## Background
A regional fire service is tendering for a remote-controlled, battery-driven tracked robot with a water and foam cannon. It will work in tunnels, depots and tank farms where a crew can't stand near the fire. It tows its supply hoses and carries no tank or pump. Function and upkeep weigh more than price in the award: this is a premium product.

## Goals
- Deliver 60 L/s at every aim, from 10 bar at the inlet, and throw it at least 70 m.
- Aim all round and from level to straight up, and change from jet to fog, by remote control. Aim by hand if power fails.
- Drive at 1 m/s on the flat, towing two charged DN65 hoses of 40 m each. Climb 25° without them.
- Work for two hours on a charge.
- Never overturn under its own jet, even if the control fails.

## Constraints
- Width at most 1.1 m. With the jet level, length at most 2.8 m and height at most 1.5 m.
- Mass at most 850 kg, for the stations' trailers.
- At least 100 mm of ground clearance.
- Two DN65 hose couplings. The inlet and the cannon each bolt to a DN80 PN16 flange: eight 18 mm holes on a 160 mm circle.
- Radiant heat of 10 kW/m² from the front while a hose is charged. Hull sealed to IP67.
- A dead machine must roll freely and take a pull of 7,500 N on one eye.
- Stop controls at the tail, within reach from both sides.
- 100 machines a year. The maker is a plate-working and machine shop for special vehicles. It can't pay for tooling that needs thousands of pieces, and a small crew with one hoist does the assembly.

## Design

## The jet is the main load

At 8 bar, water leaves the nozzle at √(2 × 800,000/1,000) = 40 m/s. At 60 L/s the recoil is 60 × 40 = 2,400 N. That leaves 2 bar for losses from the inlet to the nozzle, an estimate still to be tested. In the swivels' 66 mm bores the water runs at 17.5 m/s, a velocity pressure of 1.5 bar; the losses must first be summed bend by bend, and the bores widened if they exceed 2 bar.

The cannon's tilt axis stands 1,148 mm above the ground, so a level jet tips the machine back with 2,400 × 1.148 = 2,755 N m. The road wheels span 690 mm and the mass is 750 kg. With the centre of mass midway, the weight would hold 750 × 9.81 × 0.345 = 2,540 N m about the rear wheels. I expect the centre slightly further back and some equipment not aboard, so I count on 2,280 N m until a machine is weighed. A level jet at full flow would lift the nose.

## Choices at the limits of the brief

| Question | Chosen | Weighed | Why it loses |
|---|---|---|---|
| Recoil | Main valve throttled according to aim | Ballast up to 850 kg | Spread evenly, 850 × 9.81 × 0.329 = 2,740 N m, still under 2,755; set in the nose, it helps only with the jet ahead |
| | | Lower cannon | Its axis would have to lie at 0.71 m, below the shell's top at 0.74 m |
| Line of the jet | Waterway loops out and back to the centre line | Barrel straight off the loop, 164 mm to the side | 2,400 × 0.164 = 394 N m on the pan drive, which peaks at 130 |
| Track drives | Right-angle gearboxes, motors along the hull | Units in line across it | At 1.1 m overall the hull is 656 mm wide inside. Two motors with brake and encoder take 556, leaving 50 a side for a 35:1 gearbox |

The controller reads pressure, pan, tilt and slope, and holds the jet's moment to three quarters of what the weight holds. Level and forward, that gives 60 × √(1,710/2,755) = 47 L/s. Raising the jet also presses the machine down, so the full 60 L/s is available from 26° forward and from about 36° over the tail.

## Tracks and drives

Each side has a 3 kW motor at 3,000 rpm. Through 35:1 and 13 teeth of 65 mm pitch it gives 3,000/35 × 0.845 = 72 m/min, or 1.2 m/s. On 25° the machine asks for 3,110 N plus about 530 N of rolling drag, or 245 N m a side at a radius of 134.5 mm. The drive is rated at 305 N m and peaks at 620.

At the peak the track pulls 4.6 kN, which puts 4.6 × 127/61 = 9.6 kN on the outer 6208 bearing before track tension. A tension of 1.5 kN in the slack run adds about 6 kN, against a static rating of about 18 kN. The 23 N m motor brake holds 805 N m at the sprocket. That puts about 12.5 + 6 = 18.5 kN on the bearing, past its static rating. The outer seat needs a stronger one, such as the roller bearing NU 208 of the same size, with the shaft's end location worked out anew. Four 10 mm dowels carry the brake's torque at 73 MPa in shear.

Four pairs of road wheels a side straddle the track's guide horns. Three hang on trailing arms. The front pair shares a rocker with the idler and the ramp wheel. The rearmost arm and the rocker take the jet's moment, so their springs have 260 N/mm against 168 in the middle.

## Water from hose to mouth

Two valved DN65 inlets join into an 88.9 × 5 pipe, which passes the main valve and rises through the pedestal. The gap between the 80 mm mouth and the 66 mm baffle is 1,605 mm². At 40 m/s and a flow coefficient of 0.94 it passes 60 L/s. A sleeve slides 30 mm over the nozzle to turn the jet to fog, and it carries the foam barrel, which still stands in the fog's way.

A relief valve under the inlet opens at 10.5 bar without any controller. The main valve shuts when its supply fails.

## Turning under pressure

Pan and tilt share one swivel design: two 61916 bearings 52 mm apart, a 66 mm waterway and a 44:1 worm stage. The recoil line passes through both axes, so the motors only fight weight and friction.

- Tilt: 70 W at 73 rpm is 9.2 N m. Times 44 and a worm efficiency of about 0.36, that is roughly 140 N m. The barrel and its water ask for about 95, an estimate.
- Pan: 70 W at 176 rpm gives about 60 N m, at 24°/s.
- Bearings: the recoil puts 2,400 × 228/52 = 10.5 kN on the nearer pan bearing, against about 20 kN static.

With a lead angle of 3.6° the worm locks itself as long as its friction stays above 0.06, so neither axis has a brake. The worm's free end has a star grip and a 10 mm hexagon for aiming by hand.

## Materials and processes at 100 a year

| Pieces | Material | Process, and what it asks of the shape |
|---|---|---|
| Hull tub, sides, rim | Steel S235, 10 and 12 mm | Laser, brake, weld; inner bend radius 14 |
| Deck; lid | S235, 20 mm; aluminium 5052, 8 mm | Laser; flat |
| Side plates, arms, rockers | S355, 8 mm | Laser; pin holes reamed |
| Pins; bushes | Stainless 420; phosphor bronze | Turned |
| Wheels, rollers, idlers | Aluminium 6061-T6 | Turned from slugs |
| Sprocket; hub; shaft | S355; C45; 42CrMo4 | Laser; turned and broached; turned and milled |
| Water pipes | Stainless 304 | Bent, welded |
| Cannon base, waterway, elbow, gear housings, air cage | Aluminium A356 | Sand-cast with draft and cores, then machined |
| Spindles; worms; worm wheels | Stainless 304; stainless 420; phosphor bronze | Turned; thread cut and hardened; hobbed |
| Nozzle and sleeve | 6061-T6 | Turned, hard anodised |
| Shell, nose, stowage well | Flame-retardant polycarbonate | Vacuum-formed on single-sided tools, so walls need draft |

Motors, gearboxes, tracks, battery, valves, bearings, radios and cameras are bought.

## Heat, power and leads

About 2.5 kW of radiant heat falls on the nose. Two spray heads behind the bumper give 20 L/min. If a fifth of that runs down the nose, it carries the heat off while warming by 9 K.

The battery holds 51.2 V × 160 Ah = 8.2 kWh, against 3.6 kW × 2 h = 7.2 kWh. It vents through its own hose to the rear wall. Every lead leaves the hull through a keyed bulkhead plug, so the shell and the cannon can be unplugged. The cannon's cables hang in free loops that give slack for half a turn each way.

Each of the two stop buttons has contacts in two separate channels. Either channel shuts the water and sets the brakes. 24 V on a rear socket lifts the brakes of a dead machine.

## Building and opening it

The hull is welded and coated first. Drives, battery and electronics go in from above, then the deck, pedestal and pipe. The lid slides in under the pipe from the left. Nose and shell follow. Each suspension is stacked on the bench and bolted to three posts. The track then slides on from the side with its loose sprocket, and the outer wheel discs shut its horns in. The cannon goes on last.

With the shell off, the lid opens the drivers and fuses. The battery comes out only after deck and cannon are hoisted off. That keeps its 84 kg low and well forward, where it helps to hold the nose down; whether the buyer takes the extra upkeep is still to be asked.

## Against the brief

| Target | Verdict |
|---|---|
| 60 L/s at every aim | **Missed**: 47 L/s level and forward on the flat, less on some slopes. The feet named under "Never overturn" must win back the rest |
| 70 m throw | To be tested |
| Aim and pattern | Aim met: ±180°, 0 to 90°. Fog **missed**: with the sleeve back, the foam barrel reaches 438 mm past the nozzle's mouth, so spray wider than atan(67/438) = 9° a side strikes it. The barrel must draw clear for fog by remote control. The longer antennas, 250 mm high, end 992 mm above the ground, 30 below the lowest point of a level barrel; at 484 mm they would stand 204 above it, and the barrel would hit them over the tail. The 433 MHz ones, at 230 mm, still have room for a quarter wave of 173. The range of both is to be tested |
| Aim by hand | **Missed**: both axes turn by hand, and raising the barrel takes a 10 mm socket. But the main valve shuts without power, so there is no jet to aim. It needs a hand drive that can be reached with the shell on, under the same lock as its motor. Its way out through the shell and its link to the lock have to be worked out |
| 1 m/s with hoses | 1.2 m/s; hoses drag about 1.75 kN at a friction of 0.6, against 4.5 kN of rated pull. Grip to be tested |
| 25° climb | Met in torque, 245 of 305 N m; grip to be tested |
| Two hours | To be tested: a mean draw of 3.6 kW would use 88 % of the battery, which leaves little for age and cold. Aged to 80 %, it lasts 1.8 h, so it needs more capacity or a lower draw |
| Never overturn | **Missed**, and still to be tested. With the valve stuck open at 10.5 bar, the jet's moment and the weight's are nearly equal about the rear of the tracks. The machine may sit back onto its hose inlets. It needs fold-down feet, driven but movable by hand on a dead machine, that hold this jet at every aim and on every slope it reaches with hoses, with a quarter in hand, and a mechanical lock that lets the jet run only while they are down. Their reach, grip and folded size have to be worked out, and they rule out driving with the jet on |
| Size | Met without the feet: 960 mm wide; with the jet level about 2,460 long and 1,325 high |
| 850 kg | To be weighed: 750 kg so far, which leaves 100 for the feet with their drives and lock, for the valve's hand drive, for the means to draw the foam barrel clear and for any larger battery |
| Clearance | Met standing, with 120 mm under the hull; it falls below 100 when the springs are fully pressed. If the buyer wants the limit kept there too, the bump stops must act sooner |
| Couplings and flanges | Met: inlet and cannon have the 18 mm holes, and the pipe's own flanges are tapped M16 to take their bolts |
| Heat; IP67 | To be tested. The heat on tracks, cameras and the cannon's cables, which the sum for the nose leaves out, has to be worked out first |
| Recovery | The eye holds: 7,500 N gives about 30 MPa at its foot, against a yield of 235. Its weld and the 10 mm wall behind the rear eyes have to be worked out. The brakes lift from outside, but the drag of gearboxes and motors is to be tested |
| Stops | Met: one on each side of the tail, 240 mm from the centre line |
| Price | Not costed |
| 100 a year, one hoist | Sand patterns and single-sided forming tools suit the number; the heaviest lift is to be worked out |

The feet, their lock, the valve's hand drive, the stronger outer bearings of the track drives and the means to draw the foam barrel clear are not in the model that follows, and must be added before release.

design.py (build123d, millimetres) builds the pieces and their assembly, and ends with product, the parts list, where each made piece names the folder of its shop programs. Part 1 of 5:

FILE: design.py
"""Tracked firefighting robot with an electric water and foam monitor. Forward is +X, its right side is -Y."""
from collections import defaultdict
from functools import cache
from math import acos, asin, atan, atan2, cos, degrees, dist, hypot, pi, radians, sin, tan

from build123d import *


# Threads and fasteners
PITCH = {3: 0.5, 4: 0.7, 5: 0.8, 6: 1, 8: 1.25, 10: 1.5, 12: 1.75, 16: 2}
CLEAR = {3: 3.4, 4: 4.5, 5: 5.5, 6: 6.6, 8: 9, 10: 11, 12: 13.5, 16: 18}
CAP_HEAD = {3: (5.5, 2.5), 4: (7, 3), 5: (8.5, 4), 6: (10, 5), 8: (13, 6), 10: (16, 8), 12: (18, 10)}  # ISO 4762: across, key
BUTTON_HEAD = {4: (7.6, 2.2, 2.5), 5: (9.5, 2.75, 3), 6: (10.5, 3.3, 4), 8: (14, 4.4, 5)}  # ISO 7380: across, high, key
HEX = {5: (8, 3.5, 4.7), 6: (10, 4, 5.2), 8: (13, 5.3, 6.8), 10: (16, 6.4, 8.4), 12: (18, 7.5, 10.8), 16: (24, 10, 14.8)}  # flats, head, nut
WASHER = {6: (6.4, 12, 1.6), 8: (8.4, 16, 1.6), 12: (13, 24, 2.5)}  # ISO 7089
WELD_NUT = {5: (9, 4), 6: (10, 5), 8: (13, 6.5)}  # DIN 929: flats, high
GLAND_D, FEED_GLAND_D = 16, 20  # M16 x 1.5, M20 x 1.5
PORT_THREAD, PORT_PITCH, PORT_CORE, PORT_STUD, PORT_SEAL = 13.2, 1.337, 11.8, 12, (13.7, 20.6, 2)  # G 1/4, ISO 1179, with a bonded seal
SQUEEZE, LIP = 0.2, 1.5  # of a flat gasket, which is drawn as cut; of a lip seal, across
# Screws without a lock nut are set in anaerobic thread locker, which also seals those that pass into the hull.
# The parallel pipe threads of gauge, relief valve and hose couplings are set in anaerobic pipe sealant.
# Bearings are drawn at their nominal size: pressed journals are k5, the wheels' bores N7, the other seats h6 and H7

# Hull
HULL_REAR, HULL_FRONT, HULL_HALF, HULL_FLOOR, HULL_TOP = -645, 556, 270, 120, 478
SIDE_T, TUB_T, RIM_T, RIM_W, GASKET_T, LID_T, DECK_T = 12, 10, 10, 34, 4, 8, 20
GASKET_SLEEVE = (8.4, 12, GASKET_T)  # lid and deck seat on these: the gasket is squeezed 20 % at a screw and 14 % or more between two
BOW_PLATE_H, BOW_PLATE_T = 140, TUB_T  # a doubler behind tow eye and bumper
LID_GRIP_X, LID_GRIP, LID_GRIP_HOLE = -320, (150, 54), (110, 30)  # on the left side
HULL_LINE = [(HULL_FRONT, HULL_TOP - RIM_T), (HULL_FRONT, 300), (475, HULL_FLOOR), (-590, HULL_FLOOR), (HULL_REAR, 190), (HULL_REAR, HULL_TOP - RIM_T)]
HULL_IN = HULL_HALF - SIDE_T
LID_TOP, DECK_TOP = HULL_TOP + GASKET_T + LID_T, HULL_TOP + GASKET_T + DECK_T
RIM_Y = HULL_HALF - RIM_W / 2
LID_ENDS, DECK_ENDS = (HULL_REAR + RIM_W / 2, -RIM_W / 2), (RIM_W / 2, HULL_FRONT - RIM_W / 2)  # the covers meet at x = 0
DECK_END_Y, LID_ROW, DECK_ROW, LID_END_ROW, LID_PIPE_Y = (-85, 85), 13, 11, 4, 55  # the lid's innermost screws just clear the water pipe
LID_END_Y = [s * (LID_PIPE_Y + (RIM_Y - LID_PIPE_Y) * k / LID_END_ROW) for k in range(LID_END_ROW) for s in (-1, 1)]
LID_SCREWS = [(LID_ENDS[0] + (LID_ENDS[1] - LID_ENDS[0]) * k / (LID_ROW - 1), s * RIM_Y) for k in range(LID_ROW) for s in (-1, 1)] + [(x, y) for x in LID_ENDS for y in LID_END_Y]
SADDLE_SCREWS = [(-45, 428), (45, 428)]  # y, z in the rear wall
DECK_SCREWS = [(DECK_ENDS[0] + (DECK_ENDS[1] - DECK_ENDS[0]) * k / (DECK_ROW - 1), s * RIM_Y) for k in range(DECK_ROW) for s in (-1, 1)] + [(x, y) for x in DECK_ENDS for y in DECK_END_Y]
REAR_SOCKET_Z, SOCKET_IN, PLUG_OUT = 435, 12, 44  # every lead that leaves the hull unplugs outside it
REAR_SOCKETS = {"stop 1": -235, "right marker": -195, "antenna 1": -155, "antenna 2": -120, "rescue": -86, "valve": 86, "antenna 3": 120, "antenna 4": 155, "left marker": 195, "stop 2": 235}
DECK_SOCKETS, MONITOR_SOCKET = {"right lamp": (250, -205), "left lamp": (250, 205), "camera": (460, 0), "pressure": (125, -170)}, (85, 80)
BAR_W, BAR_T, BAR_HOLE_Y, TRAY_BARS, BATTERY_BARS = 30, 15, 215, (-370, -90), (110, 410)
BAR_TOP = HULL_FLOOR + TUB_T + BAR_T
ISOLATOR_AT, SOCKET_AT, PANEL_HOLE = (-100, 365), (100, 365), 30  # y, z in the rear wall
BREATHER_AT, BATTERY_VENT_AT, VENT_BARB, VENT_IN = (0, 365), (0, 250), 19, 54  # both face away from the fire; the battery's hose runs between the motors
TUBE_D, TUBE_WALL, TUBE_R, GUARD_Y, GUARD_IN = 28, 2.5, 45, 200, 24
BUMPER_LINE = [(HULL_FRONT - GUARD_IN, 380), (625, 380), (650, 528)]
GUARD_LINE = [(HULL_REAR + GUARD_IN, 376), (-752, 376), (-830, 447)]
APRON_X, APRON_HALF, APRON_Z, APRON_T = 620, 178, (329, 422), 4
TOW_Z, TOW_T, TOW_OUT, TOW_HOLE, TOW_R, TOW_FOOT = 303, 15, 38, 22, 24, (306, 376)  # on edge, below the apron: takes a 1 t shackle
REAR_TOW_Y = 158  # for recovery and lashing

# Running gear; w is measured outward from the middle of a track
TRACK_Y, TRACK_W, BELT_T, LUG_H, DRIVE_BAR_H, HORN_H, HORN_W = 405, 150, 12, 12, 14, 26, (14, 29)
TRACK_PITCH, TRACK_LINKS, CORD_DEPTH = 65, 43, 6  # the pitch holds on the steel cords, which lie so far under the inner face
ROAD_D, ROLLER_D, IDLER_D = 128, 92, 160
ROAD_Z, ROAD_X = LUG_H + BELT_T + ROAD_D / 2, (-345, -115, 115, 345)
ROLLERS, IDLER, RAMP = [(-176, 397), (160, 397)], (487, 320), (436, 172)
SPROCKET, SPROCKET_TEETH = (-492, 212), 13
SPROCKET_R = round(SPROCKET_TEETH * TRACK_PITCH / (2 * pi) - CORD_DEPTH, 1)
SPROCKET_ROOT_R, CHEEK_R = SPROCKET_R - DRIVE_BAR_H - 3, SPROCKET_R - HORN_H - 1
SPROCKET_DOWEL = (10, 55)  # four carry the torque: 73 MPa in shear under the brake
SPROCKET_T, CHEEK_T, SPOKES, SPROCKET_PCD, HUB_D, HUB_SPIGOT, HUB_FLANGE, SPROCKET_CAP_H = 20, 10, 9, 70, 88, 50, 16, 38
PLATE_T, LINK_IN = 8, 14
LINK_OUT = LINK_IN + PLATE_T
FRAME_IN = LINK_OUT + WASHER[8][2]
FRAME_OUT = FRAME_IN + PLATE_T
MOUNTS, MOUNT_D, MOUNT_SPIGOT = [(-272, 226), (-44, 295), (186, 225)], 50, 30
ARM_PIVOT, ARM_EYE = (120, 88), (38, 62)  # from the wheel's axle
ARM_PIVOTS = [(x + ARM_PIVOT[0], ROAD_Z + ARM_PIVOT[1]) for x in ROAD_X[:3]]
ROCKER_PIVOT, ROCKER_EYE, ROCKER_TIES = (236, 230), (300, 320), [(318, 228), (364, 198)]
STRUT_L, STRUT_ANGLES, STRUT_BUMP, STRUT_DROOP = 168, (106, 117, 117, 177), 20, 4
STRUT_FEET = [(x + ARM_EYE[0], ROAD_Z + ARM_EYE[1]) for x in ROAD_X[:3]] + [ROCKER_EYE]
STRUT_TOPS = [(x + STRUT_L * cos(radians(a)), z + STRUT_L * sin(radians(a))) for (x, z), a in zip(STRUT_FEET, STRUT_ANGLES)]
SPRING_D, SPRING_L, SEAT_AT, SEAT_T, SEAT_THREAD = 45, 108, 28, 7, 26
SPRING_WIRE, SPRING_COILS, SPRING_FREE = 8.5, 6.5, 114  # on the two middle arms: 168 N/mm, 1010 N as fitted
END_SPRING_WIRE, END_SPRING_COILS, END_SPRING_FREE = 9, 5.5, 116  # on the rearmost arm and the rocker, which take the jet's moment: 260 N/mm, 2080 N as fitted
SEAT_TRAVEL = 3  # the thread under the seat ends so far to either side
SEAT_HOLES = (4, 5, 6)  # across, deep, how many: for a pin spanner DIN 1810 B
BEAM_SCREWS = [(-88, 306), (0, 306)]
TENSION_ANGLE, TENSION_SLOT, TENSION_BLOCK = 20, (-36, 15), 150  # the idler's slot gives 58 of slack, to lever the horns over it, and takes up 25
TRUNNION_D, TRUNNION_FLAT, JACK_ROD, IDLER_SLIDE, SPACER_D = 30, 12, (12, 160), (-39, 16, 35, 25), 20  # slide: from, to, high, thick
PIVOT_D, LINK_PIN_D, BUSH_D, AXLE_D, AXLE_COLLAR, AXLE_END = 16, 14, 20, 15, 24, 65
PIVOT_SPIGOT, LINK_SPIGOT, SPIGOT_L, ARM_FLOAT = 13, 11, 7.5, 0.4  # the pins stand in reamed holes, so that their screws take no shear
BUSH_PRESS, PIVOT_PLAY, EYE_PLAY = 0.05, 0.12, 0.06  # the press closes the bush's bore by 0.04, which leaves 0.08 on the pin
PIVOT_SEAL, PIVOT_GROOVE, GREASE_WAIST, GREASE_BORE, GREASE_HOLE = (13, 1.5), (13.6, 19.5, 21.5), (14.5, 4), 5, 3  # groove: across, from, to
AXLE_NUT, AXLE_PITCH, AXLE_RELIEF = (24, 21, 8.6), 1, (13.4, 2)  # self-locking bearing nut M15 x 1: across, its face, high
DISC_IN, DISC_W, DISC_DISH, HUB_CAP_D, HUB_CAP_H, HUB_PCD = 34, 28, 7, 62, 17, 47
WHEEL_BEARING, WHEEL_BEARING_AT = (15, 35, 15.9), 37  # 3202: two rows, which take the horns' side push
WHEEL_PRESS = 0.02  # the outer ring turns under its load, so it is the tight one
DISC_FACE = DISC_IN + DISC_W - DISC_DISH

# Track drives, measured outward from the hull's inner face
OUTPUT_BEARING, OUTPUT_SEAL, OUTPUT_CLIP = (40, 80, 18), (40, 62, 8), (70, 83.5, 2.5)  # 6208; DIN 3760; DIN 472
SPLINES, SPLINE_BORE, OUTPUT_END_D, SPLINE_W, SPLINE_ROOT, SPLINE_CUTTER, HUB_PILOT = 8, 32, 36, 6, 29.4, 10, 12  # ISO 14 8 x 32 x 36: 65 MPa on the flanks at the peak torque
SPLINE_PLAY = 0.14  # a sliding fit, taken off the width of the shaft's splines
HOUSING_D, HOUSING_FLANGE_D, HOUSING_FLANGE_T, HOUSING_L, HOUSING_PCD, HOUSING_PILOT = 100, 160, 12, 104, 135, 6
OUTPUT_SEATS, HOUSING_SHORT, HOUSING_RING = (11, 72), 1.5, 106  # the spigot ends short of the plate's inner face, so that flange and gearbox grip any plate
HUB_AT = TRACK_Y - HULL_IN - SPROCKET_T / 2 - CHEEK_T - HUB_FLANGE
HUB_L = HUB_FLANGE + 2 * CHEEK_T + SPROCKET_T + 4
SHAFT_IN = 60
GEAR_RATIO, MOTOR_IN, MOTOR_AT, MOTOR_SIDE, MOTOR_L, MOTOR_PCD, MOTOR_SHAFT = 35, 175, 85, 130, 200, 145, 22
BRAKE_D, BRAKE_L, BRAKE_PCD, ENCODER_PCD = 127, 50, 112, 52  # spring-applied brake, size 10

# Electrics
BATTERY = (380, 396, 290)
TRAY_Z, TRAY_T, TRAY_X, TRAY_HALF = 300, 5, (-490, -60), 232
TRAY_TOP = TRAY_Z + TRAY_T
UNIT_FOOT, UNIT_LUG = 3, 12  # every unit stands on a foot with a lug at each end
UNITS = {"Traction driver": ((170, 110, 60), [(-375, -140), (-375, 140)]), "Contactor": ((60, 56, 70), [(-170, -150)]), "Main fuse": ((80, 36, 36), [(-150, -60)]),
         "Converter fuse": ((50, 24, 32), [(-170, -205)]), "Converter": ((110, 80, 45), [(-175, 160)]), "Command radio": ((80, 50, 28), [(-150, 10)]), "Video radio": ((80, 50, 28), [(-150, 75)]),
         "Driver fuse": ((50, 24, 32), [(-160, -100), (-170, 215)]), "Inclinometer": ((36, 36, 20), [(-93, -160)])}
BOARD, BOARD_AT, BOARD_LIFT, BOARD_HOLES = (190, 120, 1.6), (-365, 0), 12, [(x, y) for x in (-90, 0, 90) for y in (-55, 55)]
PLUG_ROW, PLUG_H = 50, 9
BOARD_PLUGS = {"stop 1": (-80, -PLUG_ROW), "rescue": (-69, -PLUG_ROW), "right marker": (-58, -PLUG_ROW), "right driver": (-40, -PLUG_ROW), "right brake": (-20, -PLUG_ROW), "contactor": (12, -PLUG_ROW), "right lamp": (24, -PLUG_ROW),
               "inclinometer": (40, -PLUG_ROW), "battery": (55, -PLUG_ROW), "camera": (67, -PLUG_ROW), "pressure": (78, -PLUG_ROW), "stop 2": (-80, PLUG_ROW), "left marker": (-58, PLUG_ROW),
               "left driver": (-40, PLUG_ROW), "left brake": (-20, PLUG_ROW), "video radio": (12, PLUG_ROW), "left lamp": (24, PLUG_ROW), "command radio": (40, PLUG_ROW), "valve": (57, PLUG_ROW),
               "monitor signals": (74, PLUG_ROW), "supply": (86, 30), "monitor": (86, -18)}

# Water pipe and pedestal
PAN_X, PIPE_Z, PIPE_D, PIPE_WALL, PIPE_R, INLET_X = 250, 548, 88.9, 5, 135, -672
FLANGE_D, FLANGE_T, FLANGE_PCD, FLANGE_BOLTS, FLANGE_SEAL_T = 200, 16, 160, 8, 2  # drilled as DN80 PN16
PEDESTAL_X, PEDESTAL_HALF, PEDESTAL_TOP, PEDESTAL_T, PEDESTAL_R, PEDESTAL_PLATE = (135, 400), 110, 776, 4, 10, 10
PEDESTAL_BOLTS = [(x, s * 135) for x in (215, 295, 375) for s in (-1, 1)]
FEED_GLAND, FEED_GROMMET_Z, GROMMET_D = (160, 80), 605, 22
MIST_PORT_X, SPRAY_PORT_X, SENSOR_X, SADDLE_HALF, SADDLE_T = -230, -290, 90, 70, 6  # the cooling heads are fed ahead of the main valve, the pressure is read behind it
PORT_D, PORT_H, PORT_HOLE, PORT_TAPPED = 22, 30, 18, 13  # a welded half coupling, with its thread and seat clear of the weld's heat
RELIEF_THREAD, RELIEF_STUD, RELIEF_SEAT, RELIEF_BORE = 59.6, 16, 58, 50  # G 2, under the inlet's fork
MAIN_VALVE_X, MAIN_VALVE_L, MAIN_VALVE_D, WELD_SOCKET = -100, 110, 108, 15
INLET_FORK, INLET_SPLAY, INLET_DROP, INLET_BRANCH = 72, 22, 22, 285

# Swivel, used for pan and for tilt; z runs from the waterway's flange along the spindle
SWIVEL_D, SWIVEL_L, SWIVEL_FLOOR, SWIVEL_ROOM, SWIVEL_PCD, SWIVEL_BOLTS, SWIVEL_PILOT = 142, 80, 11, 120, 131, 8, (100, 3)
SWIVEL_CAP_D, SWIVEL_CAP_T, CAP_SCREW_SEAT = 146, 12, (11, 6.5)
SWIVEL_BEARING, WATER_BORE, WHEEL_HUB, SHIM_D, SHIM_T, SPINDLE_CLIP = (80, 110, 16), 66, 94, 88, 1, (76.5, 88, 2.5)  # 61916; DIN 471
WATER_SEAL, NOSE_L, NOSE_GAP, GUARD_SEAL_AT, WEEP_D = (75, 85, 6), 15, 0.5, 4, 3  # the nose runs in its seals alone: recoil and play move it 0.12
MODULE, WHEEL_TEETH, WHEEL_W, WORM_D, WORM_L, BACKLASH = 2.5, 44, 22, 40, 50, 0.2  # 280 MPa on the flanks at the rated torque, 410 at the peak
HOB_R, WHEEL_D = 23, 119  # the hob is a little larger than the worm, which crowns the teeth
WORM_X, WORM_Z, WORM_LEAD_ANGLE = (MODULE * WHEEL_TEETH + WORM_D) / 2, 42, degrees(atan(MODULE / WORM_D))  # 3.6 degrees: it holds down to a friction of 0.06
WORM_BEARING, WORM_SHIM, BARREL_D, BARREL_ENDS, BARREL_PCD, WORM_PILOT = (20, 47, 14), (37, 46.8, 0.5), 70, (-68, 62), 59, 3  # 7204, face to face; DIN 988, picked for 0.02 of end play
WORM_SEAL, WORM_COVER_L, WORM_HEX = (12, 22, 7), 16, 10  # DIN 3760
WHEEL_KEY, KEY_DEPTH, TANG, TANG_L = (8, 7, 28), 4, 6, 10  # DIN 6885, two a wheel
SOCKET_Z, SOCKET_D, SOCKET_PCD, SOCKET_FLANGE, SOCKET_THREAD, SOCKET_DOWEL = SWIVEL_L + SWIVEL_CAP_T + 1, 104, 91, 7, 15, (6, 16, 12)  # dowel: across, long, its hole
SPIGOT_D, SOCKET_L, SOCKET_SEAL = 78, 13.5, 8.5
STOP_R, STOP_SCREW, STOP_ANGLES = 65, 10, {"pan": 270, "tilt": 45}  # a screw's head on the cap ends each range
CORD, GROOVE_W, GROOVE_DEPTH, LEAD_IN = 3, 4, 2.3, 1.5  # O-rings; each enters its bore by a 30 degree cone, so much wider a side
ADAPTER_W, ADAPTER_HOLES, PAN_ADAPTER, TILT_ADAPTER, GEARMOTOR_L = 90, 74, 12, 54, 150

# Monitor
BASE_Z, BASE_SEAT = PEDESTAL_TOP + FLANGE_T + FLANGE_SEAL_T, 124
PAN_FACE_Z, LOOP_Z, ELBOW_R, LOOP_Y, WATERWAY_D, WATERWAY_BORE, WATERWAY_FLANGE = 991, 1106, 65, -164, 92, 72, 14
BOLT_SEAT_D, BOLT_SEAT_H = 116, 0.5  # a raised ring behind each of the waterway's flanges is milled for the bolts' heads
TILT_X, TILT_Z, TILT_FACE_Y, TILT = 415, 1148, -146, 14.5
LOOP_SLOPE = degrees(atan2(TILT_Z - LOOP_Z, TILT_X - PAN_X))
GAUGE_Y, BOSS_H, JUNCTION_Y, JUNCTION_MIDDLE = -150, 56, (-110, -75), (-70, 14)
DOG_SEAT, DOG_PIVOT, DOG_TIP, DOG_TAIL, DOG_HALF, DOG_T = 58, 66, 38, 24, 6, 9.5  # on the base's left side
DOG_SLEEVE, DOG_SCREW, DOG_TAPPED = (8.4, 14, 10), (8, 25), 15.5  # the dog's pivot and stop pin: steel sleeves that screws clamp to the base
DOG_PLATE, DOG_FLOAT = 10, DOG_SLEEVE[2] - DOG_T  # the dog is ground to its thickness, so that it tips freely under its screws' washers
# Along the barrel, from the tilt axis
OUTLET_D, OUTLET_END, SADDLES, SADDLE_H, SADDLE_HOLE_Y, BRACKET_T = 86, 250, (85, 155), 54, 40, 4
NH_THREAD, NH_MINOR, NH_PITCH, NH_L = 77.9, 74.2, 3.387, 24  # 2.5 inch NH hose thread
STEM_END, SPIDER_T, NOZZLE_D, NOZZLE_END, NOZZLE_MOUTH, BAFFLE_D = 305, 20, 90, 490, 80, 66  # the gap round the baffle, 1600 mm2, gives 60 l/s with 8 bar at the nozzle, 10 at the inlet
SPIDER_D, SPIDER_HUB, VANES, VANE_T, STEM_LAND, STEM_SEAL, NOZZLE_START = 73, 22, 3, 5, 80, 271, 264  # 2700 mm2 stay open through the spider
LINK_FOOT_D, LINK_FOOT_T, LINK_FLAT, LINK_SCREWS = 34, 4.5, 3, (-12, 12)
SLEEVE_D, SLEEVE_ENDS, SLEEVE_FLANGE, STROKE, LINK_AT, ROD_H = 108, (350, 520), (415, 10, 130), 30, 378, 108
SLEEVE_GAP, GUIDE_RING, GUIDES_AT = 0.25, (87, 89.9, 9.5), (354, 470)  # two guide rings keep the sleeve off the nozzle body over the whole stroke
NOZZLE_HOLES, NOZZLE_HOLES_AT, STEM_FLATS, BAFFLE_HEX = (6, 6, 4), 338, (19, 380, 400), (17, 9)  # for a pin spanner DIN 1810 B and spanners of 19 and 17
SLEEVE_NIPPLE_AT, SLEEVE_HOLES, SLEEVE_HOLES_TURN, FOG_TEETH, FOG_GAP, CAGE_SET_AT, CAGE_SET_L = 393, (8, 3, 2), 55, 20, (8, 5), 421, 25
CAGE_D, CAGE_ENDS, CAGE_COLLAR, CAGE_WINDOWS, CLAMP_T, CLAMP_PCD, CLAMP_ARC = 184, (415, 638), 60, 6, 15, 156, 70
FOAM_D, FOAM_T, FOAM_ENDS, RING_D, RING_L, RING_SCREWS, RING_TURN = 216, 1, (618, 958), 242, 26, 6, 10
LUG_D, LUG_L, LUG_ANGLE, LUG_R = 248, 14, 6, 6
FOAM_VENTS, FOAM_VENT_D, FOAM_VENT_AT, FOAM_VENT_TURN = 4, 6, 800, 80
AIM_AT, AIM_Y, AIM_DROP, AIM_D, AIM_L = 225, 170, 11, 92, 155  # its whole window looks past the foam barrel's rings
ACTUATOR_ENDS, ACTUATOR_MOTOR_H = (5, 172), 142

# Bodywork. A facet is a point on the left side and the way it faces; the right side mirrors it.
SKIN_T, SKIN_TOP, SEAM, BLEND = 4.5, 742, 0.6, 3


def wall(heading, draft):
    return Vector(cos(radians(heading)), sin(radians(heading)), tan(radians(draft))).normalized()


def roof(pitch, roll):
    return Vector(tan(radians(pitch)), tan(radians(roll)), 1).normalized()


SKIRT_SIDE = ((0, 447, 540), wall(90, 3))
SHOULDER = ((-300, 410, 701), roof(3.8, 22))
FRONT_SLOPE = ((-70, 0, SKIN_TOP), roof(9, 0))
VALLEY_FLOOR = ((-140, 0, SKIN_TOP), roof(14, 0))
SEAM_FACET = ((205, 0, 583), roof(-45, 0))
POD_FACE = ((420, 358, 632), wall(13, 11))
HOOD_FACE = ((572, 0, 560), wall(0, 7))
SKIRT = [SKIRT_SIDE, ((-730, 0, 540), wall(180, 3)), ((-614, 447, 540), wall(145, 3)), ((-310, 443, 610), roof(0, 25)), ((-310, 443, 610), roof(4, 25)), ((0, 0, 630), roof(0, 0))]
CABIN = [((0, 425, 600), wall(90, 9)), ((-715, 0, 630), wall(180, 3)), ((-592, 425, 618), wall(150, 3)), ((0, 410, 699), roof(0, 22)), SHOULDER, ((0, 0, SKIN_TOP), roof(0, 0)), FRONT_SLOPE]
VALLEY = [(VALLEY_FLOOR[0], -VALLEY_FLOOR[1]), ((-140, 175, SKIN_TOP), -roof(14, -35))]
FENDER = [SKIRT_SIDE, ((158, 0, 540), wall(180, 3)), ((512, 445, 515), wall(5, 3)), ((205, 445, 577), roof(0, 6)), ((205, 445, 577), roof(8, 6)), ((0, 0, 590), roof(0, 0))]
CHIN = [((0, 294, 443), wall(90, 3)), ((590, 0, 443), wall(0, 3)), ((180, 0, 540), wall(180, 3)), SEAM_FACET, ((395, 0, 614), roof(10, 0)), ((395, 0, 614), roof(18, 0))]
POD_TOP = 716
POD = [((0, 427, 600), wall(90, 7)), ((0, 274, 600), wall(-90, 9)), POD_FACE, ((0, 0, POD_TOP), roof(0, 0)), ((330, 414, 690), roof(4, 32)), SEAM_FACET, ((185, 0, 540), wall(180, 3))]
HOOD = [HOOD_FACE, ((0, 100, 557), wall(90, 10)), ((560, 0, 696), roof(3, 0)), ((412, 0, 600), wall(180, 11))]
SEAM_FOOT = 581
SHELL_TRIM = [(-760, 480), (-612, 480), (-310, 549, 100), (157, 540, 6), (157, SEAM_FOOT, 8)]  # lower edge, seen from the side
NOSE_TRIM = [(140, 541), (534, 512, 8), (534, 443), (620, 443)]
WELL_X, WELL_HALF, WELL_R, WELL_DEPTH, WELL_T, WELL_LIP = (-525, -165), 185, 30, 100, 3, 18
INLET_NOTCH = (120, 598)  # wide, up to
RAIL_Y, RAIL_START, RAIL_R, RAIL_SLOPES, RAIL_TAIL, RAIL_SLOT, POST_D, POST_X, POST_LEAN = 252, (-597, 947), 1560, (6, 30), 110, (68, 112, 30), 22, -577, 9
PLUG_L, PLUG_HEAD, KNOB_STUD = 24, 4, 16
ANTENNA_X, SHORT_ANTENNA_Y, LONG_ANTENNA_Y, STOP_AT, KNOB_AT, MIST_AT, MARKER_AT = -662, 182, 108, (-628, 240), (135, 145), (188, 356), (-554, 553)
SHORT_ANTENNA, LONG_ANTENNA, ANTENNA_FOOT, ANTENNA_LEAN = (18, 230), (13, 250), 90, 3  # across, high: they end 30 below a level barrel
BOW_T, REAR_BOW_T, REAR_BOW_X, BOW_SCREWS_Z, REAR_BOW_SCREWS, FRONT_BOW_SCREWS = 4, 6, (-655, -553), 404, (-615, -580), (45, 85)
REAR_BOW_HALF = HULL_HALF + 0.5  # the rear bow drops over the hull's rim with room, and its screws spring the long legs in
STAY_Y, STAY_W, STAY_SCREWS, STAY_HOLE_Z = 205, 40, (85, 110), 612
LAMP_D, LAMP_HOLE, CUP_DEPTH = 80, 98, 52
FACE_PLATE, FACE_PLATE_T, FACE_MIDDLE, FACE_SCREWS, CAMERA_UP, VENT_DOWN = (164, 126, 112), 3, 66, [(-66, -44), (66, -44), (-50, 44), (50, 44)], 18, 34
HOOD_STAY_SCREWS = [(515, -50), (515, 50)]
SPRAY_AT, SPRAY_LEAN, SPRAY_BRACKET = (614, 100, 502), 12, (40, 3, 19, 34)  # behind the bumper; bracket: wide, thick, behind the head, foot


# ---------------------------------------------------------------- sketches and features that many pieces share
LOW, HIGH = (Align.CENTER, Align.CENTER, Align.MIN), (Align.CENTER, Align.CENTER, Align.MAX)
X, Y, Z = Vector(1, 0, 0), Vector(0, 1, 0), Vector(0, 0, 1)


def facing(point, way, across=None):
    """A place at point whose z runs along way."""
    return Location(Plane(point, x_dir=across, z_dir=way))


def polar(r, angle, centre=(0, 0)):
    return centre[0] + r * cos(radians(angle)), centre[1] + r * sin(radians(angle))


def circle_of(pcd, count, first=0, z=0):
    return [Pos(*polar(pcd / 2, first + 360 * k / count), z) for k in range(count)]


def radial(r, z, count, first=0):
    """Places round the z axis that face outward."""
    return [Rot(0, 0, first + 360 * k / count) * facing((r, 0, z), X, Z) for k in range(count)]


def turned(*corners, plane=Plane.XZ):
    """Half section of a round piece from corners (diameter, z) or (diameter, z, chamfer)."""
    points = [Vector(c[0] / 2, c[1]) for c in corners]
    line = []
    for k, (corner, p) in enumerate(zip(corners, points)):
        line += [p + (q - p).normalized() * corner[2] for q in (points[k - 1], points[(k + 1) % len(points)])] if len(corner) > 2 else [p]
    with BuildSketch(plane) as section:
        with BuildLine():
            Polyline(*line, close=True)
        make_face()
    return section.sketch


def outline(corners, plane=Plane.XY):
    """A polygon from corners (x, y) or (x, y, radius)."""
    with BuildSketch(plane) as shape:
        with BuildLine():
            Polyline(*[c[:2] for c in corners], close=True)
        make_face()
        for radius in sorted({c[2] for c in corners if len(c) > 2}):
            spots = [c[:2] for c in corners if c[2:] == (radius,)]
            fillet([v for v in shape.vertices() if any(dist((v.X, v.Y), spot) < 1e-4 for spot in spots)], radius)
    return shape.sketch


def wrapped(circles, plane=Plane.XY):
    """The shape inside a band laid anticlockwise round circles (x, y, radius); a negative radius is a hollow."""
    pairs = list(zip(circles, circles[1:] + circles[:1]))
    normals = [degrees(atan2(b[1] - a[1], b[0] - a[0]) - asin((b[2] - a[2]) / dist(a[:2], b[:2]))) - 90 for a, b in pairs]
    with BuildSketch(plane) as shape:
        with BuildLine():
            for k, (a, b) in enumerate(pairs):
                before, after = normals[k - 1], normals[k]
                sweep_angle = (after - before) % 360 if a[2] > 0 else -((before - after) % 360)
                ThreePointArc(*[polar(a[2], before + sweep_angle * part, a) for part in (0, 0.5, 1)])
                Line(polar(a[2], after, a), polar(b[2], after, b))
        make_face()
    return shape.sketch


def folded(line, t, r, plane):
    """Section of a bent sheet. line runs along one face; the metal lies to its left; r is the inner radius."""
    points = [Vector(*p) for p in line]
    ways = [(b - a).normalized() for a, b in zip(points, points[1:])]
    near, far = [], []
    for p, before, after in zip(points, ways[:1] + ways, ways + ways[-1:]):
        q = p + Z.cross(before + after) * (t / (1 + before.dot(after)))
        turn = before.cross(after).Z
        radii = [(), ()] if abs(turn) < 1e-6 else [(r + t,), (r,)] if turn > 0 else [(r,), (r + t,)]
        near.append((p.X, p.Y, *radii[0]))
        far.append((q.X, q.Y, *radii[1]))
    return outline(near + far[::-1], plane)


@cache
def blind_thread(d, depth):
    """What tap drill and tap take out below z = 0."""
    core, deep = d - PITCH[d], depth + 3 * PITCH[d]
    with BuildPart() as cutter:
        revolve(turned((0, 1), (d, 1), (d, -depth), (core, -depth), (core, -deep), (0, -deep - 0.3 * core)), Axis.Z)
    return cutter.part


def tap(places, d, depth):
    with Locations(*places):
        add(blind_thread(d, depth), mode=Mode.SUBTRACT)


def drill(places, d, reach=None):
    """Through holes; with reach, only so far to either side of each place."""
    with Locations(*places):
        Hole(d / 2, reach)


def spanner_holes(d, z, holes, first=0):
    """Blind holes round a diameter d, which end in the drill's point."""
    across, deep, count = holes
    with BuildPart(mode=Mode.PRIVATE) as hole:
        revolve(turned((0, 1), (across, 1), (across, -deep), (0, -deep - 0.3 * across)), Axis.Z)
    add([place * hole.part for place in radial(d / 2, z, count, first)], mode=Mode.SUBTRACT)


def tube_along(path, d, bore):
    with BuildSketch(Plane(path @ 0, z_dir=path % 0)) as section:
        Circle(d / 2)
        if bore:
            Circle(bore / 2, mode=Mode.SUBTRACT)
    return sweep(section.sketch, path)


def bent_line(points, radius):
    with BuildLine() as path:
        FilletPolyline(*points, radius=radius)
    return path.wire()


def prism(sides, flats, z0, z1, mode=Mode.ADD, turn=0):
    with BuildSketch(Plane.XY.offset(z0)) as section:
        RegularPolygon(flats / 2, sides, major_radius=False, rotation=turn)
    extrude(section.sketch, z1 - z0, mode=mode)


def rod(d, z0, z1, at=Location(), mode=Mode.ADD):
    with Locations(at * Pos(0, 0, z0)):
        Cylinder(d / 2, z1 - z0, align=LOW, mode=mode)


def block(xs, ys, zs, r=0, mode=Mode.ADD):
    """A box between two x, two y and two z, its upright edges rounded by r."""
    corners = [(xs[i], ys[j], r) if r else (xs[i], ys[j]) for i, j in ((0, 0), (1, 0), (1, 1), (0, 1))]
    extrude(outline(corners, Plane.XY.offset(zs[0])), zs[1] - zs[0], dir=Z, mode=mode)


def both(half):
    return -half, half


def keyway(place, key, depth):
    """A closed keyway along the place's x, sunk below it."""
    with BuildSketch(Plane(place).offset(-depth)) as slot:
        SlotOverall(key[2], key[0])
    extrude(slot.sketch, depth + 1, mode=Mode.SUBTRACT)


def groove(d, floor, z0, z1):
    return [(d, z0), (floor, z0), (floor, z1), (d, z1)]


def seal_groove(d, z, rising=True, gap=0):
    """Corners of an O-ring groove in a diameter d, with its middle at z; gap lies between d and the bore."""
    corners = groove(d, d + 2 * (gap - GROOVE_DEPTH), z - GROOVE_W / 2, z + GROOVE_W / 2)
    return corners if rising else corners[::-1]


def lead_in(d, z, way, size=LEAD_IN):
    """Corners of the cone at the mouth z of a bore that runs on along way (1 or -1)."""
    return [(d + 2 * size, z), (d, z + way * size / tan(radians(30)))]


# ---------------------------------------------------------------- standard parts
@cache
def make_screw(kind, d, length):
    with BuildPart() as screw:
        revolve(turned((0, 0), (d, 0), (d, -length, 0.6), (0, -length)), Axis.Z)
        if kind == "cap":
            across, key = CAP_HEAD[d]
            revolve(turned((0, 0), (across, 0), (across, d, d / 10), (0, d)), Axis.Z)
            prism(6, key, 0.45 * d, d, Mode.SUBTRACT)
        elif kind == "button":
            across, high, key = BUTTON_HEAD[d]
            revolve(turned((0, 0), (across, 0), (across, 0.15 * high), (0.8 * across, 0.65 * high), (0.42 * across, high), (0, high)), Axis.Z)
            prism(6, key, 0.4 * high, high, Mode.SUBTRACT)
        elif kind == "hex":
            prism(6, HEX[d][0], 0, HEX[d][1])
        elif kind == "set":
            prism(6, d / 2, -0.6 * d, 0, Mode.SUBTRACT)
    return screw.part


@cache
def make_dowel(d, length):
    with BuildPart() as pin:
        revolve(turned((0, 0), (d, 0, d / 10), (d, length, d / 10), (0, length)), Axis.Z)
    return pin.part


@cache
def make_split_ring(bore, d, t, gap=15):
    """A circlip or a guide ring, open by gap degrees."""
    with BuildPart() as ring:
        revolve(turned((bore, 0), (d, 0), (d, t), (bore, t)), Axis.Z, 360 - gap)
    return ring.part


@cache
def make_nut(d, locking=False):
    flats, _, high = HEX[d]
    with BuildPart() as nut:
        prism(6, flats, 0, high)
        if locking:
            revolve(turned((0, high), (0.94 * flats, high), (0.8 * flats, high + 0.3 * d), (0, high + 0.3 * d)), Axis.Z)
        Hole(d / 2)
    return nut.part


@cache
def make_ring(bore, d, length):
    with BuildPart() as ring:
        revolve(turned((bore, 0), (d, 0), (d, length), (bore, length)), Axis.Z)
    return ring.part


def make_lip_seal(bore, d, length):
    """Its lip is drawn as moulded, inside the shaft's diameter."""
    with BuildPart() as seal:
        revolve(turned((bore + 0.4, 0), (d, 0), (d, length), (bore + 0.4, length), (bore - LIP, 0.6 * length), (bore - LIP, 0.4 * length)), Axis.Z)
    return seal.part


def race(bearing, play):
    bore, d, width = bearing
    land, floor = bore + 0.32 * (d - bore) + play, bore + 0.16 * (d - bore) + play
    return [(land, 0), (land, 0.25 * width + play), (floor, 0.4 * width + play), (floor, 0.6 * width - play), (land, 0.75 * width - play), (land, width)]


def make_inner_ring(bearing):
    with BuildPart() as ring:
        revolve(turned((bearing[0], 0), *race(bearing, 0), (bearing[0], bearing[2])), Axis.Z)
    return ring.part


def make_outer_ring(bearing):
    with BuildPart() as ring:
        revolve(turned((bearing[1], 0), *race(bearing, 0.06), (bearing[1], bearing[2])), Axis.Z)
    return ring.part


@cache
def make_o_ring(bore, cord=CORD):
    with BuildPart() as ring:
        Torus((bore + cord) / 2, cord / 2)
    return ring.part


@cache
def make_key(key):
    with BuildPart() as part:
        with BuildSketch():
            SlotOverall(key[2], key[0])
        extrude(amount=key[1])
    return part.part


@cache
def make_gland(d):
    neck, nut, high = 0.95 * d, 1.2 * d + 2, d + 9
    with BuildPart() as gland:
        revolve(turned((0, -8), (d, -8), (d, 0), (neck, 0), (neck, 5.5), (nut, 5.5), (nut, high - 6), (neck, high), (0, high)), Axis.Z)
        prism(6, round(1.2 * d), 0, 3.5)
        Hole(d / 2 - 3)
    return gland.part


@cache
def make_bulkhead_socket(d):
    """Screwed into the hull from outside, on a sealing collar; the plug's ring screws onto its keyed nose."""
    with BuildPart() as socket:
        revolve(turned((0, -SOCKET_IN), (d, -SOCKET_IN, 1), (d, 16, 1), (0, 16)), Axis.Z)
        prism(6, d + 4, 0, 4)
    return socket.part


@cache
def make_cable_plug(d):
    with BuildPart() as part:
        revolve(turned((d, 6), (d + 5, 6, 1), (d + 5, 20, 1), (d + 2, 20), (d + 2, PLUG_OUT - 10), (d - 3, PLUG_OUT), (0, PLUG_OUT), (0, 16), (d, 16)), Axis.Z)
    return part.part


@cache
def make_panel_nut(d, flats, high):
    with BuildPart() as nut:
        prism(6, flats, 0, high)
        Hole(d / 2)
    return nut.part


# ---------------------------------------------------------------- hull
@cache
def make_hull_side():
    with BuildPart() as side:
        extrude(outline([p if p[1] == HULL_LINE[0][1] else (*p, 2 * TUB_T + 4) for p in HULL_LINE]), SIDE_T, dir=Z)
        drill([SPROCKET], HOUSING_D)
        drill([Pos(*SPROCKET) * p for p in circle_of(HOUSING_PCD, 6)], CLEAR[10])
        drill(MOUNTS, MOUNT_SPIGOT + 0.4)
        drill([(x, BOW_SCREWS_Z) for x in REAR_BOW_SCREWS + FRONT_BOW_SCREWS], 8)
    return side.part


@cache
def make_hull_tub():
    with BuildPart() as tub:
        extrude(folded(HULL_LINE[::-1], TUB_T, TUB_T + 4, Plane.XZ), HULL_IN, both=True)
        drill([facing((x, y, line[0][1]), X) for x, line in ((HULL_FRONT, BUMPER_LINE), (HULL_REAR, GUARD_LINE)) for y in both(GUARD_Y)], TUBE_D + 0.4, 20)
        drill([facing((HULL_REAR, *at), X) for at in (ISOLATOR_AT, SOCKET_AT, BREATHER_AT, BATTERY_VENT_AT)], PANEL_HOLE + 0.5, 20)
        drill([facing((HULL_REAR, y, REAR_SOCKET_Z), X) for y in REAR_SOCKETS.values()], GLAND_D, 20)
        drill([facing((HULL_REAR, *at), X) for at in SADDLE_SCREWS], 8, 20)
    return tub.part


@cache
def make_bow_plate():
    """Spreads the tow eye's pull and the bumper's knocks over the bow; the holes take the bumper's tubes."""
    with BuildPart() as plate:
        block(both(HULL_IN - 1), both(BOW_PLATE_H / 2), (0, BOW_PLATE_T), 12)
        drill([(y, 0) for y in both(GUARD_Y)], TUBE_D + 4)
    return plate.part


def rim_of(t, thread):
    """The hull's top: two openings and the screws of lid and deck."""
    block((HULL_REAR, HULL_FRONT), both(HULL_HALF), (0, t), 3)
    for xs in ((HULL_REAR + RIM_W, -RIM_W), (RIM_W, HULL_FRONT - RIM_W)):
        block(xs, both(HULL_HALF - RIM_W), (0, t), 10, Mode.SUBTRACT)
    drill(LID_SCREWS + DECK_SCREWS, thread)


@cache
def make_hull_rim():
    with BuildPart() as rim:
        rim_of(RIM_T, 8)
    return rim.part


@cache
def make_hull_gasket():
    with BuildPart() as gasket:
        rim_of(GASKET_T / (1 - SQUEEZE), GASKET_SLEEVE[1] + 0.5)
    return gasket.part


@cache
def make_lid():
    """Carries nothing, and is drawn out to the left under the water pipe by its hand hole."""
    wide, out = LID_GRIP
    with BuildPart() as lid:
        block((HULL_REAR, -0.5), both(HULL_HALF), (0, LID_T), 3)
        block((LID_GRIP_X - wide / 2, LID_GRIP_X + wide / 2), (0, HULL_HALF + out), (0, LID_T), 25)
        with BuildSketch():
            with Locations((LID_GRIP_X, HULL_HALF + 6 + LID_GRIP_HOLE[1] / 2)):
                SlotOverall(*LID_GRIP_HOLE)
        extrude(amount=LID_T, mode=Mode.SUBTRACT)
        drill(LID_SCREWS, CLEAR[8])
    return lid.part


@cache
def make_deck():
    """Lifts off with pedestal, pipe and monitor on it, and so frees the battery."""
    with BuildPart() as deck:
        block((0.5, HULL_FRONT), both(HULL_HALF), (0, DECK_T), 3)
        drill(DECK_SCREWS, CLEAR[8])
        drill(DECK_SOCKETS.values(), GLAND_D)
        drill([MONITOR_SOCKET], FEED_GLAND_D)
        drill(PEDESTAL_BOLTS, 12)
        drill([(x, y) for x in STAY_SCREWS for y in both(STAY_Y)] + HOOD_STAY_SCREWS, 6)
    return deck.part


@cache
def make_floor_bar():
    with BuildPart() as bar:
        Box(BAR_W, 2 * HULL_IN - 1, BAR_T, align=LOW)
        drill([(0, y) for y in both(BAR_HOLE_Y)], 10)
    return bar.part


@cache
def make_frame_post():
    length = TRACK_Y - FRAME_OUT - HULL_HALF
    with BuildPart() as post:
        revolve(turned((0, -SIDE_T + 1), (MOUNT_SPIGOT, -SIDE_T + 1, 1), (MOUNT_SPIGOT, 0), (MOUNT_D, 0), (MOUNT_D, length, 1), (0, length)), Axis.Z)
        tap([(0, 0, length)], 12, 30)
    return post.part


def hoop_points(line):
    return [(x, -GUARD_Y, z) for x, z in line] + [(x, GUARD_Y, z) for x, z in line[::-1]]


@cache
def make_bumper():
    with BuildPart() as bumper:
        tube_along(bent_line(hoop_points(BUMPER_LINE), TUBE_R), TUBE_D, TUBE_D - 2 * TUBE_WALL)
    return bumper.part


@cache
def make_rear_guard():
    with BuildPart() as guard:
        tube_along(bent_line(hoop_points(GUARD_LINE), TUBE_R), TUBE_D, TUBE_D - 2 * TUBE_WALL)
    return guard.part


BUMPER_RISE = dist(*BUMPER_LINE[1:])
BUMPER_PLANE = Plane((BUMPER_LINE[1][0], 0, BUMPER_LINE[1][1]), x_dir=Y, z_dir=(BUMPER_LINE[2][1] - BUMPER_LINE[1][1], 0, BUMPER_LINE[1][0] - BUMPER_LINE[2][0]))
BUMPER_BAR_AT, BUMPER_BAR_D = 52, 16


@cache
def make_bumper_bar():
    with BuildPart() as bar:
        Cylinder(BUMPER_BAR_D / 2, 2 * GUARD_Y - TUBE_D)
    return bar.part


@cache
def make_bumper_plate():
    half, low, top = GUARD_Y - TUBE_D / 2, BUMPER_BAR_AT + BUMPER_BAR_D / 2, BUMPER_RISE - TUBE_D / 2
    with BuildPart() as plate:
        extrude(outline([(-half, low), (half, low), (half, top, TUBE_R - TUBE_D / 2), (-half, top, TUBE_R - TUBE_D / 2)]), APRON_T)
    return plate.part


SPRAY_PLACE = Pos(SPRAY_AT[0], 0, SPRAY_AT[2]) * Rot(0, -SPRAY_LEAN, 0)


@cache
def make_spray_bracket():
    """Welded behind the bumper's plate. Its head throws a curtain of water up in front of the nose, which leans back and falls on it."""
    wide, t, behind, foot = SPRAY_BRACKET
    shelf, back = Plane(SPRAY_PLACE), BUMPER_PLANE.offset(-APRON_T / 2)
    corner = shelf.origin + shelf.x_dir * ((back.origin - shelf.origin).dot(back.z_dir) / shelf.x_dir.dot(back.z_dir))
    line = [(p.X, p.Z) for p in (corner - back.y_dir * foot, corner, shelf.origin - shelf.x_dir * behind)]
    with BuildPart() as bracket:
        extrude(folded(line, t, t, Plane.XZ), wide / 2, both=True)
        drill([SPRAY_PLACE], 16.5, t + 1)
    return bracket.part


@cache
def make_apron():
    with BuildPart() as apron:
        line = [(HULL_FRONT, -APRON_HALF), (APRON_X, -APRON_HALF), (APRON_X, APRON_HALF), (HULL_FRONT, APRON_HALF)]
        extrude(folded(line, APRON_T, APRON_T, Plane.XY.offset(APRON_Z[0])), APRON_Z[1] - APRON_Z[0], dir=Z)
    return apron.part


@cache
def make_tow_eye():
    """x runs out from the wall, y up."""
    (low, top), tip = TOW_FOOT, TOW_OUT + TOW_R
    with BuildPart() as eye:
        extrude(outline([(0, low), (TOW_OUT - TOW_R + 4, TOW_Z - TOW_R, 20), (tip, TOW_Z - TOW_R, TOW_R), (tip, TOW_Z + TOW_R, TOW_R), (0, top)]), TOW_T, dir=Z)
        drill([(TOW_OUT, TOW_Z)], TOW_HOLE)
    return eye.part


# ---------------------------------------------------------------- running gear
def about(point, radius):
    return *point, radius


def track_band(grow, plane=Plane.XY):
    wheels = [((ROAD_X[0], ROAD_Z), ROAD_D), ((ROAD_X[3], ROAD_Z), ROAD_D), (RAMP, ROLLER_D), (IDLER, IDLER_D), (ROLLERS[1], ROLLER_D), (ROLLERS[0], ROLLER_D), (SPROCKET, 2 * SPROCKET_R)]
    return wrapped([about(at, d / 2 + grow) for at, d in wheels], plane)


def track_places(shift):
    """On the belt's inner face, a pitch of its cords apart: x along the belt, y outward."""
    line = track_band(CORD_DEPTH).wire()
    first = line.param_at_point(polar(SPROCKET_R + CORD_DEPTH, 180, SPROCKET))  # a drive bar lies in the sprocket's rearmost gap
    spots = [(first + (k + shift) / TRACK_LINKS) % 1 for k in range(TRACK_LINKS)]
    return [facing(line @ t, Z, -(line % t)) * Pos(0, -CORD_DEPTH) for t in spots]


@cache
def make_track():
    """Steel-corded rubber track: staggered lugs outside; inside, pairs of guide horns with a steel-cored drive bar between them."""
    half = TRACK_W / 2
    with BuildPart() as drive_lug:
        extrude(outline([(-12, 3), (-7, -DRIVE_BAR_H), (7, -DRIVE_BAR_H), (12, 3)]), HORN_W[0] + 1, both=True)
        for z in (HORN_W[0], -HORN_W[1]):
            extrude(outline([(-16, 3), (-7, -HORN_H), (7, -HORN_H), (16, 3)], Plane.XY.offset(z)), HORN_W[1] - HORN_W[0], dir=Z)
    lugs = []
    for spans in (((half - 52, half - 2), (-38, -6)), ((2 - half, 52 - half), (6, 38))):
        with BuildPart() as lug:
            for z0, z1 in spans:
                extrude(outline([(-13, BELT_T - 4), (13, BELT_T - 4), (7, BELT_T + LUG_H), (-7, BELT_T + LUG_H)], Plane.XY.offset(z0)), z1 - z0, dir=Z)
        lugs.append(lug.part)
    with BuildPart() as track:
        extrude(track_band(BELT_T), half, both=True)
        extrude(track_band(0), half, both=True, mode=Mode.SUBTRACT)
        for shape, shift in ((drive_lug.part, 0), (lugs[0], 0), (lugs[1], 0.5)):
            with Locations(*track_places(shift)):
                add(shape)
    return track.part


FRAME_LINE = [(-384, 324), (-284, 190), (-234, 152), (-186, 160), (-142, 200), (-66, 204), (0, 152), (48, 160), (86, 208), (132, 212), (228, 152), (270, 158), (306, 178),
              (272, 200), (288, 218), (136, 358), (56, 318), (-120, 318), (-152, 324), (-180, 318), (-296, 322), (-362, 338)]

FRAME_WINDOWS = [[(-304, 284), (-285, 260), (-240, 258), (-216, 284)], [(-236, 222), (-222, 204), (-186, 204), (-184, 222), (-200, 256)],
                 [(-174, 272), (-154, 230), (-112, 230), (-126, 276)], [(-108, 280), (-90, 228), (-32, 226), (-62, 280)],
                 [(-14, 282), (14, 222), (60, 220), (30, 282)], [(70, 270), (90, 244), (166, 250), (118, 304)]]


@cache
def make_side_plate():
    with BuildPart() as plate:
        extrude(outline([about(p, 10) for p in FRAME_LINE]), PLATE_T, dir=Z)
        for window in FRAME_WINDOWS:
            extrude(outline([about(p, 5) for p in window]), PLATE_T, dir=Z, mode=Mode.SUBTRACT)
        drill(MOUNTS, CLEAR[12])
        drill(ARM_PIVOTS + [ROCKER_PIVOT] + STRUT_TOPS, PIVOT_SPIGOT)
        drill(BEAM_SCREWS, 8.4)
    return plate.part


@cache
def make_arm_plate():
    with BuildPart() as plate:
        extrude(wrapped([(0, 0, 20), about(ARM_PIVOT, 22), about(ARM_EYE, 14)]), PLATE_T)
        drill([(0, 0)], AXLE_D + 0.1)
        drill([ARM_PIVOT], BUSH_D)
        drill([ARM_EYE], LINK_SPIGOT)
    return plate.part


def on_jack(along, up=0):
    """A point of the rocker, from the idler's axle along its slot."""
    return polar(up, TENSION_ANGLE + 90, polar(along, TENSION_ANGLE, IDLER))


TENSION_AT = on_jack(-TENSION_BLOCK)


@cache
def make_rocker_plate():
    """The notch ahead of the tension block lets a spanner onto the jack's nut from above."""
    notch = [about(on_jack(along - TENSION_BLOCK, -11), -8) for along in (40, 24)]
    with BuildPart() as plate:
        extrude(wrapped([about(ROCKER_PIVOT, 22), (262, 190, -14), (305, 184, 14), (356, 150, -20), (ROAD_X[3], ROAD_Z, 20), about(RAMP, 18), *[about(on_jack(end), 24) for end in TENSION_SLOT[::-1]],
                         *notch, about(TENSION_AT, 15), (338, 297, -8), about(ROCKER_EYE, 14), (250, 276, -18)]), PLATE_T)
        drill([(ROAD_X[3], ROAD_Z), RAMP], AXLE_D + 0.1)
        drill([ROCKER_PIVOT], BUSH_D)
        drill([ROCKER_EYE] + ROCKER_TIES, LINK_SPIGOT)
        drill([TENSION_AT], PIVOT_SPIGOT)
        with BuildSketch():
            with Locations(on_jack(sum(TENSION_SLOT) / 2)):
                SlotCenterToCenter(TENSION_SLOT[1] - TENSION_SLOT[0], SPACER_D + 0.4, rotation=TENSION_ANGLE)
        extrude(amount=PLATE_T, mode=Mode.SUBTRACT)
    return plate.part


@cache
def make_roller_beam():
    with BuildPart() as beam:
        extrude(wrapped([about(ROLLERS[0], 17), (-150, 330, -20), about(BEAM_SCREWS[0], 13), about(MOUNTS[1], -18), about(BEAM_SCREWS[1], 13), (70, 312, -24), about(ROLLERS[1], 17),
                         (70, 446, -60), (-90, 446, -60)]), PLATE_T)
        drill(ROLLERS, AXLE_D + 0.1)
        drill(BEAM_SCREWS, 8)
    return beam.part


def pin_section(d, half, spigot, grooves=()):
    """A pin between two plates, with a spigot in each; grooves: the corners of one half, from the middle outward."""
    end = [*grooves, (d, half, 0.3), (spigot - 0.04, half), (spigot - 0.04, half + SPIGOT_L, 0.4), (0, half + SPIGOT_L)]
    return turned(*end, *[(c[0], -c[1], *c[2:]) for c in end[::-1]])


def frame_pin(d, grooves=()):
    with BuildPart() as pin:
        revolve(pin_section(d, FRAME_IN, PIVOT_SPIGOT, grooves), Axis.Z)
        tap([facing((0, 0, s * (FRAME_IN + SPIGOT_L)), Z * s) for s in (-1, 1)], 8, 20)
    return pin.part


def pivot_blank():
    d, (waist, wide) = PIVOT_D - PIVOT_PLAY, GREASE_WAIST
    return frame_pin(d, [(waist, wide / 2), (d, wide / 2), *groove(d, *PIVOT_GROOVE)])


@cache
def make_pivot_pin():
    """Grease from the outer bolt comes out at the waist, and an O-ring at each end keeps it in the bush."""
    with BuildPart() as pin:
        add(pivot_blank())
        drill([(0, 0)], GREASE_BORE)
        drill([facing((0, 0, 0), X)], GREASE_HOLE)
    return pin.part


@cache
def make_strut_pin():
    return frame_pin(PIVOT_D - EYE_PLAY)


@cache
def make_grease_bolt():
    with BuildPart() as bolt:
        add([make_screw("hex", 8, 20), Pos(0, 0, HEX[8][1]) * make_grease_nipple()])
        rod(GREASE_HOLE, -20, 0, mode=Mode.SUBTRACT)
    return bolt.part


@cache
def make_link_pin():
    with BuildPart() as pin:
        revolve(pin_section(LINK_PIN_D - EYE_PLAY, LINK_IN, LINK_SPIGOT), Axis.Z)
        drill([(0, 0)], 8)
    return pin.part


@cache
def make_tension_block():
    """A trunnion between the rocker's plates: the jack rod slides through it, and the nut bears on its flat."""
    with BuildPart() as part:
        revolve(pin_section(TRUNNION_D, LINK_IN, PIVOT_SPIGOT), Axis.Z)
        block((TRUNNION_FLAT, TRUNNION_D), both(TRUNNION_D), both(LINK_IN), mode=Mode.SUBTRACT)
        drill([(0, 0)], 8)
        drill([facing((0, 0, 0), X)], JACK_ROD[0] + 0.5)
    return part.part


@cache
def make_idler_slide():
    """Rides on the collar of the idler's axle; the jack rod is screwed home in it."""
    rear, front, high, thick = IDLER_SLIDE
    with BuildPart() as slide:
        block((rear, front), both(high / 2), both(thick / 2))
        drill([(0, 0)], AXLE_COLLAR + 0.5)
        rod(JACK_ROD[0], rear, 0, facing((0, 0, 0), X), Mode.SUBTRACT)
    return slide.part


@cache
def make_idler_sleeve():
    """Reaches through the slot from the axle's collar to the bearing, so that the axle's nuts stay tight while the idler slides."""
    bore, length, rim = AXLE_D + 0.2, WHEEL_BEARING_AT - LINK_IN, PLATE_T + 1
    with BuildPart() as sleeve:
        revolve(turned((bore, 0), (SPACER_D, 0, 0.5), (SPACER_D, rim), (28, rim, 0.5), (28, rim + 4, 0.5), (SPACER_D, rim + 4), (SPACER_D, length, 0.3), (bore, length)), Axis.Z)
    return sleeve.part


@cache
def make_frame_spacer():
    with BuildPart() as spacer:
        revolve(turned((CLEAR[12], -FRAME_IN), (30, -FRAME_IN, 0.5), (30, FRAME_IN, 0.5), (CLEAR[12], FRAME_IN)), Axis.Z)
    return spacer.part


@cache
def make_bush():
    """Pressed through both plates of an arm. Its length and the pin's alone set the end float, whatever the plates and their coat measure."""
    seat, half = BUSH_D + BUSH_PRESS, FRAME_IN - ARM_FLOAT / 2
    end = [(BUSH_D + 4, LINK_IN, 0.5), (seat, LINK_IN), (seat, half, 0.3), *lead_in(PIVOT_D, half, -1, 0.5)]
    with BuildPart() as bush:
        revolve(turned(*end, *[(c[0], -c[1], *c[2:]) for c in end[::-1]]), Axis.Z)
    return bush.part


AXLE_NUT_AT = WHEEL_BEARING_AT + WHEEL_BEARING[2]


@cache
def make_axle():
    relief = groove(AXLE_D, AXLE_RELIEF[0], AXLE_NUT_AT - AXLE_RELIEF[1], AXLE_NUT_AT)
    half = [(AXLE_COLLAR, LINK_IN, 0.5), (AXLE_D, LINK_IN), *relief, (AXLE_D, AXLE_END, 1), (0, AXLE_END)]
    with BuildPart() as axle:
        revolve(turned(*half, *[(c[0], -c[1], *c[2:]) for c in half[::-1]]), Axis.Z)
    return axle.part


@cache
def make_axle_nut():
    """Its face covers the bearing's inner ring and no more: 170 mm2, 88 MPa at 15 kN. A socket with four pegs turns it."""
    d, face, high = AXLE_NUT
    with BuildPart() as nut:
        revolve(turned((AXLE_D, 0), (face, 0), (d, 1), (d, high - 2.5), (face, high - 2.5), (face, high, 1), (AXLE_D, high)), Axis.Z)
        with PolarLocations(d / 2, 4):
            Box(d - face - 0.2, 4, high, align=LOW, mode=Mode.SUBTRACT)
    return nut.part


@cache
def make_axle_spacer():
    length = WHEEL_BEARING_AT - LINK_OUT
    with BuildPart() as spacer:
        revolve(turned((AXLE_D + 0.2, 0), (SPACER_D, 0, 0.3), (SPACER_D, length, 0.3), (AXLE_D + 0.2, length)), Axis.Z)
    return spacer.part


def disc_of(d):
    """A wheel's disc: dished face, bearing seat and the six threads of its cap. z = 0 is the face in the dish."""
    back, seat, bore = DISC_IN - DISC_FACE, WHEEL_BEARING_AT - DISC_FACE, WHEEL_BEARING[1] - WHEEL_PRESS
    revolve(turned((30, back), (d, back, 2), (d, DISC_DISH, 2), (d - 16, DISC_DISH), (d - 20, 0), (bore, 0, 0.5), (bore, seat), (30, seat)), Axis.Z)
    tap(circle_of(HUB_PCD, 6), 5, 11)


@cache
def make_road_wheel():
    with BuildPart() as wheel:
        disc_of(ROAD_D)
    return wheel.part


@cache
def make_roller():
    with BuildPart() as wheel:
        disc_of(ROLLER_D)
    return wheel.part


@cache
def make_idler():
    with BuildPart() as wheel:
        disc_of(IDLER_D)
        drill(circle_of(104, 6, 10), 25)
    return wheel.part
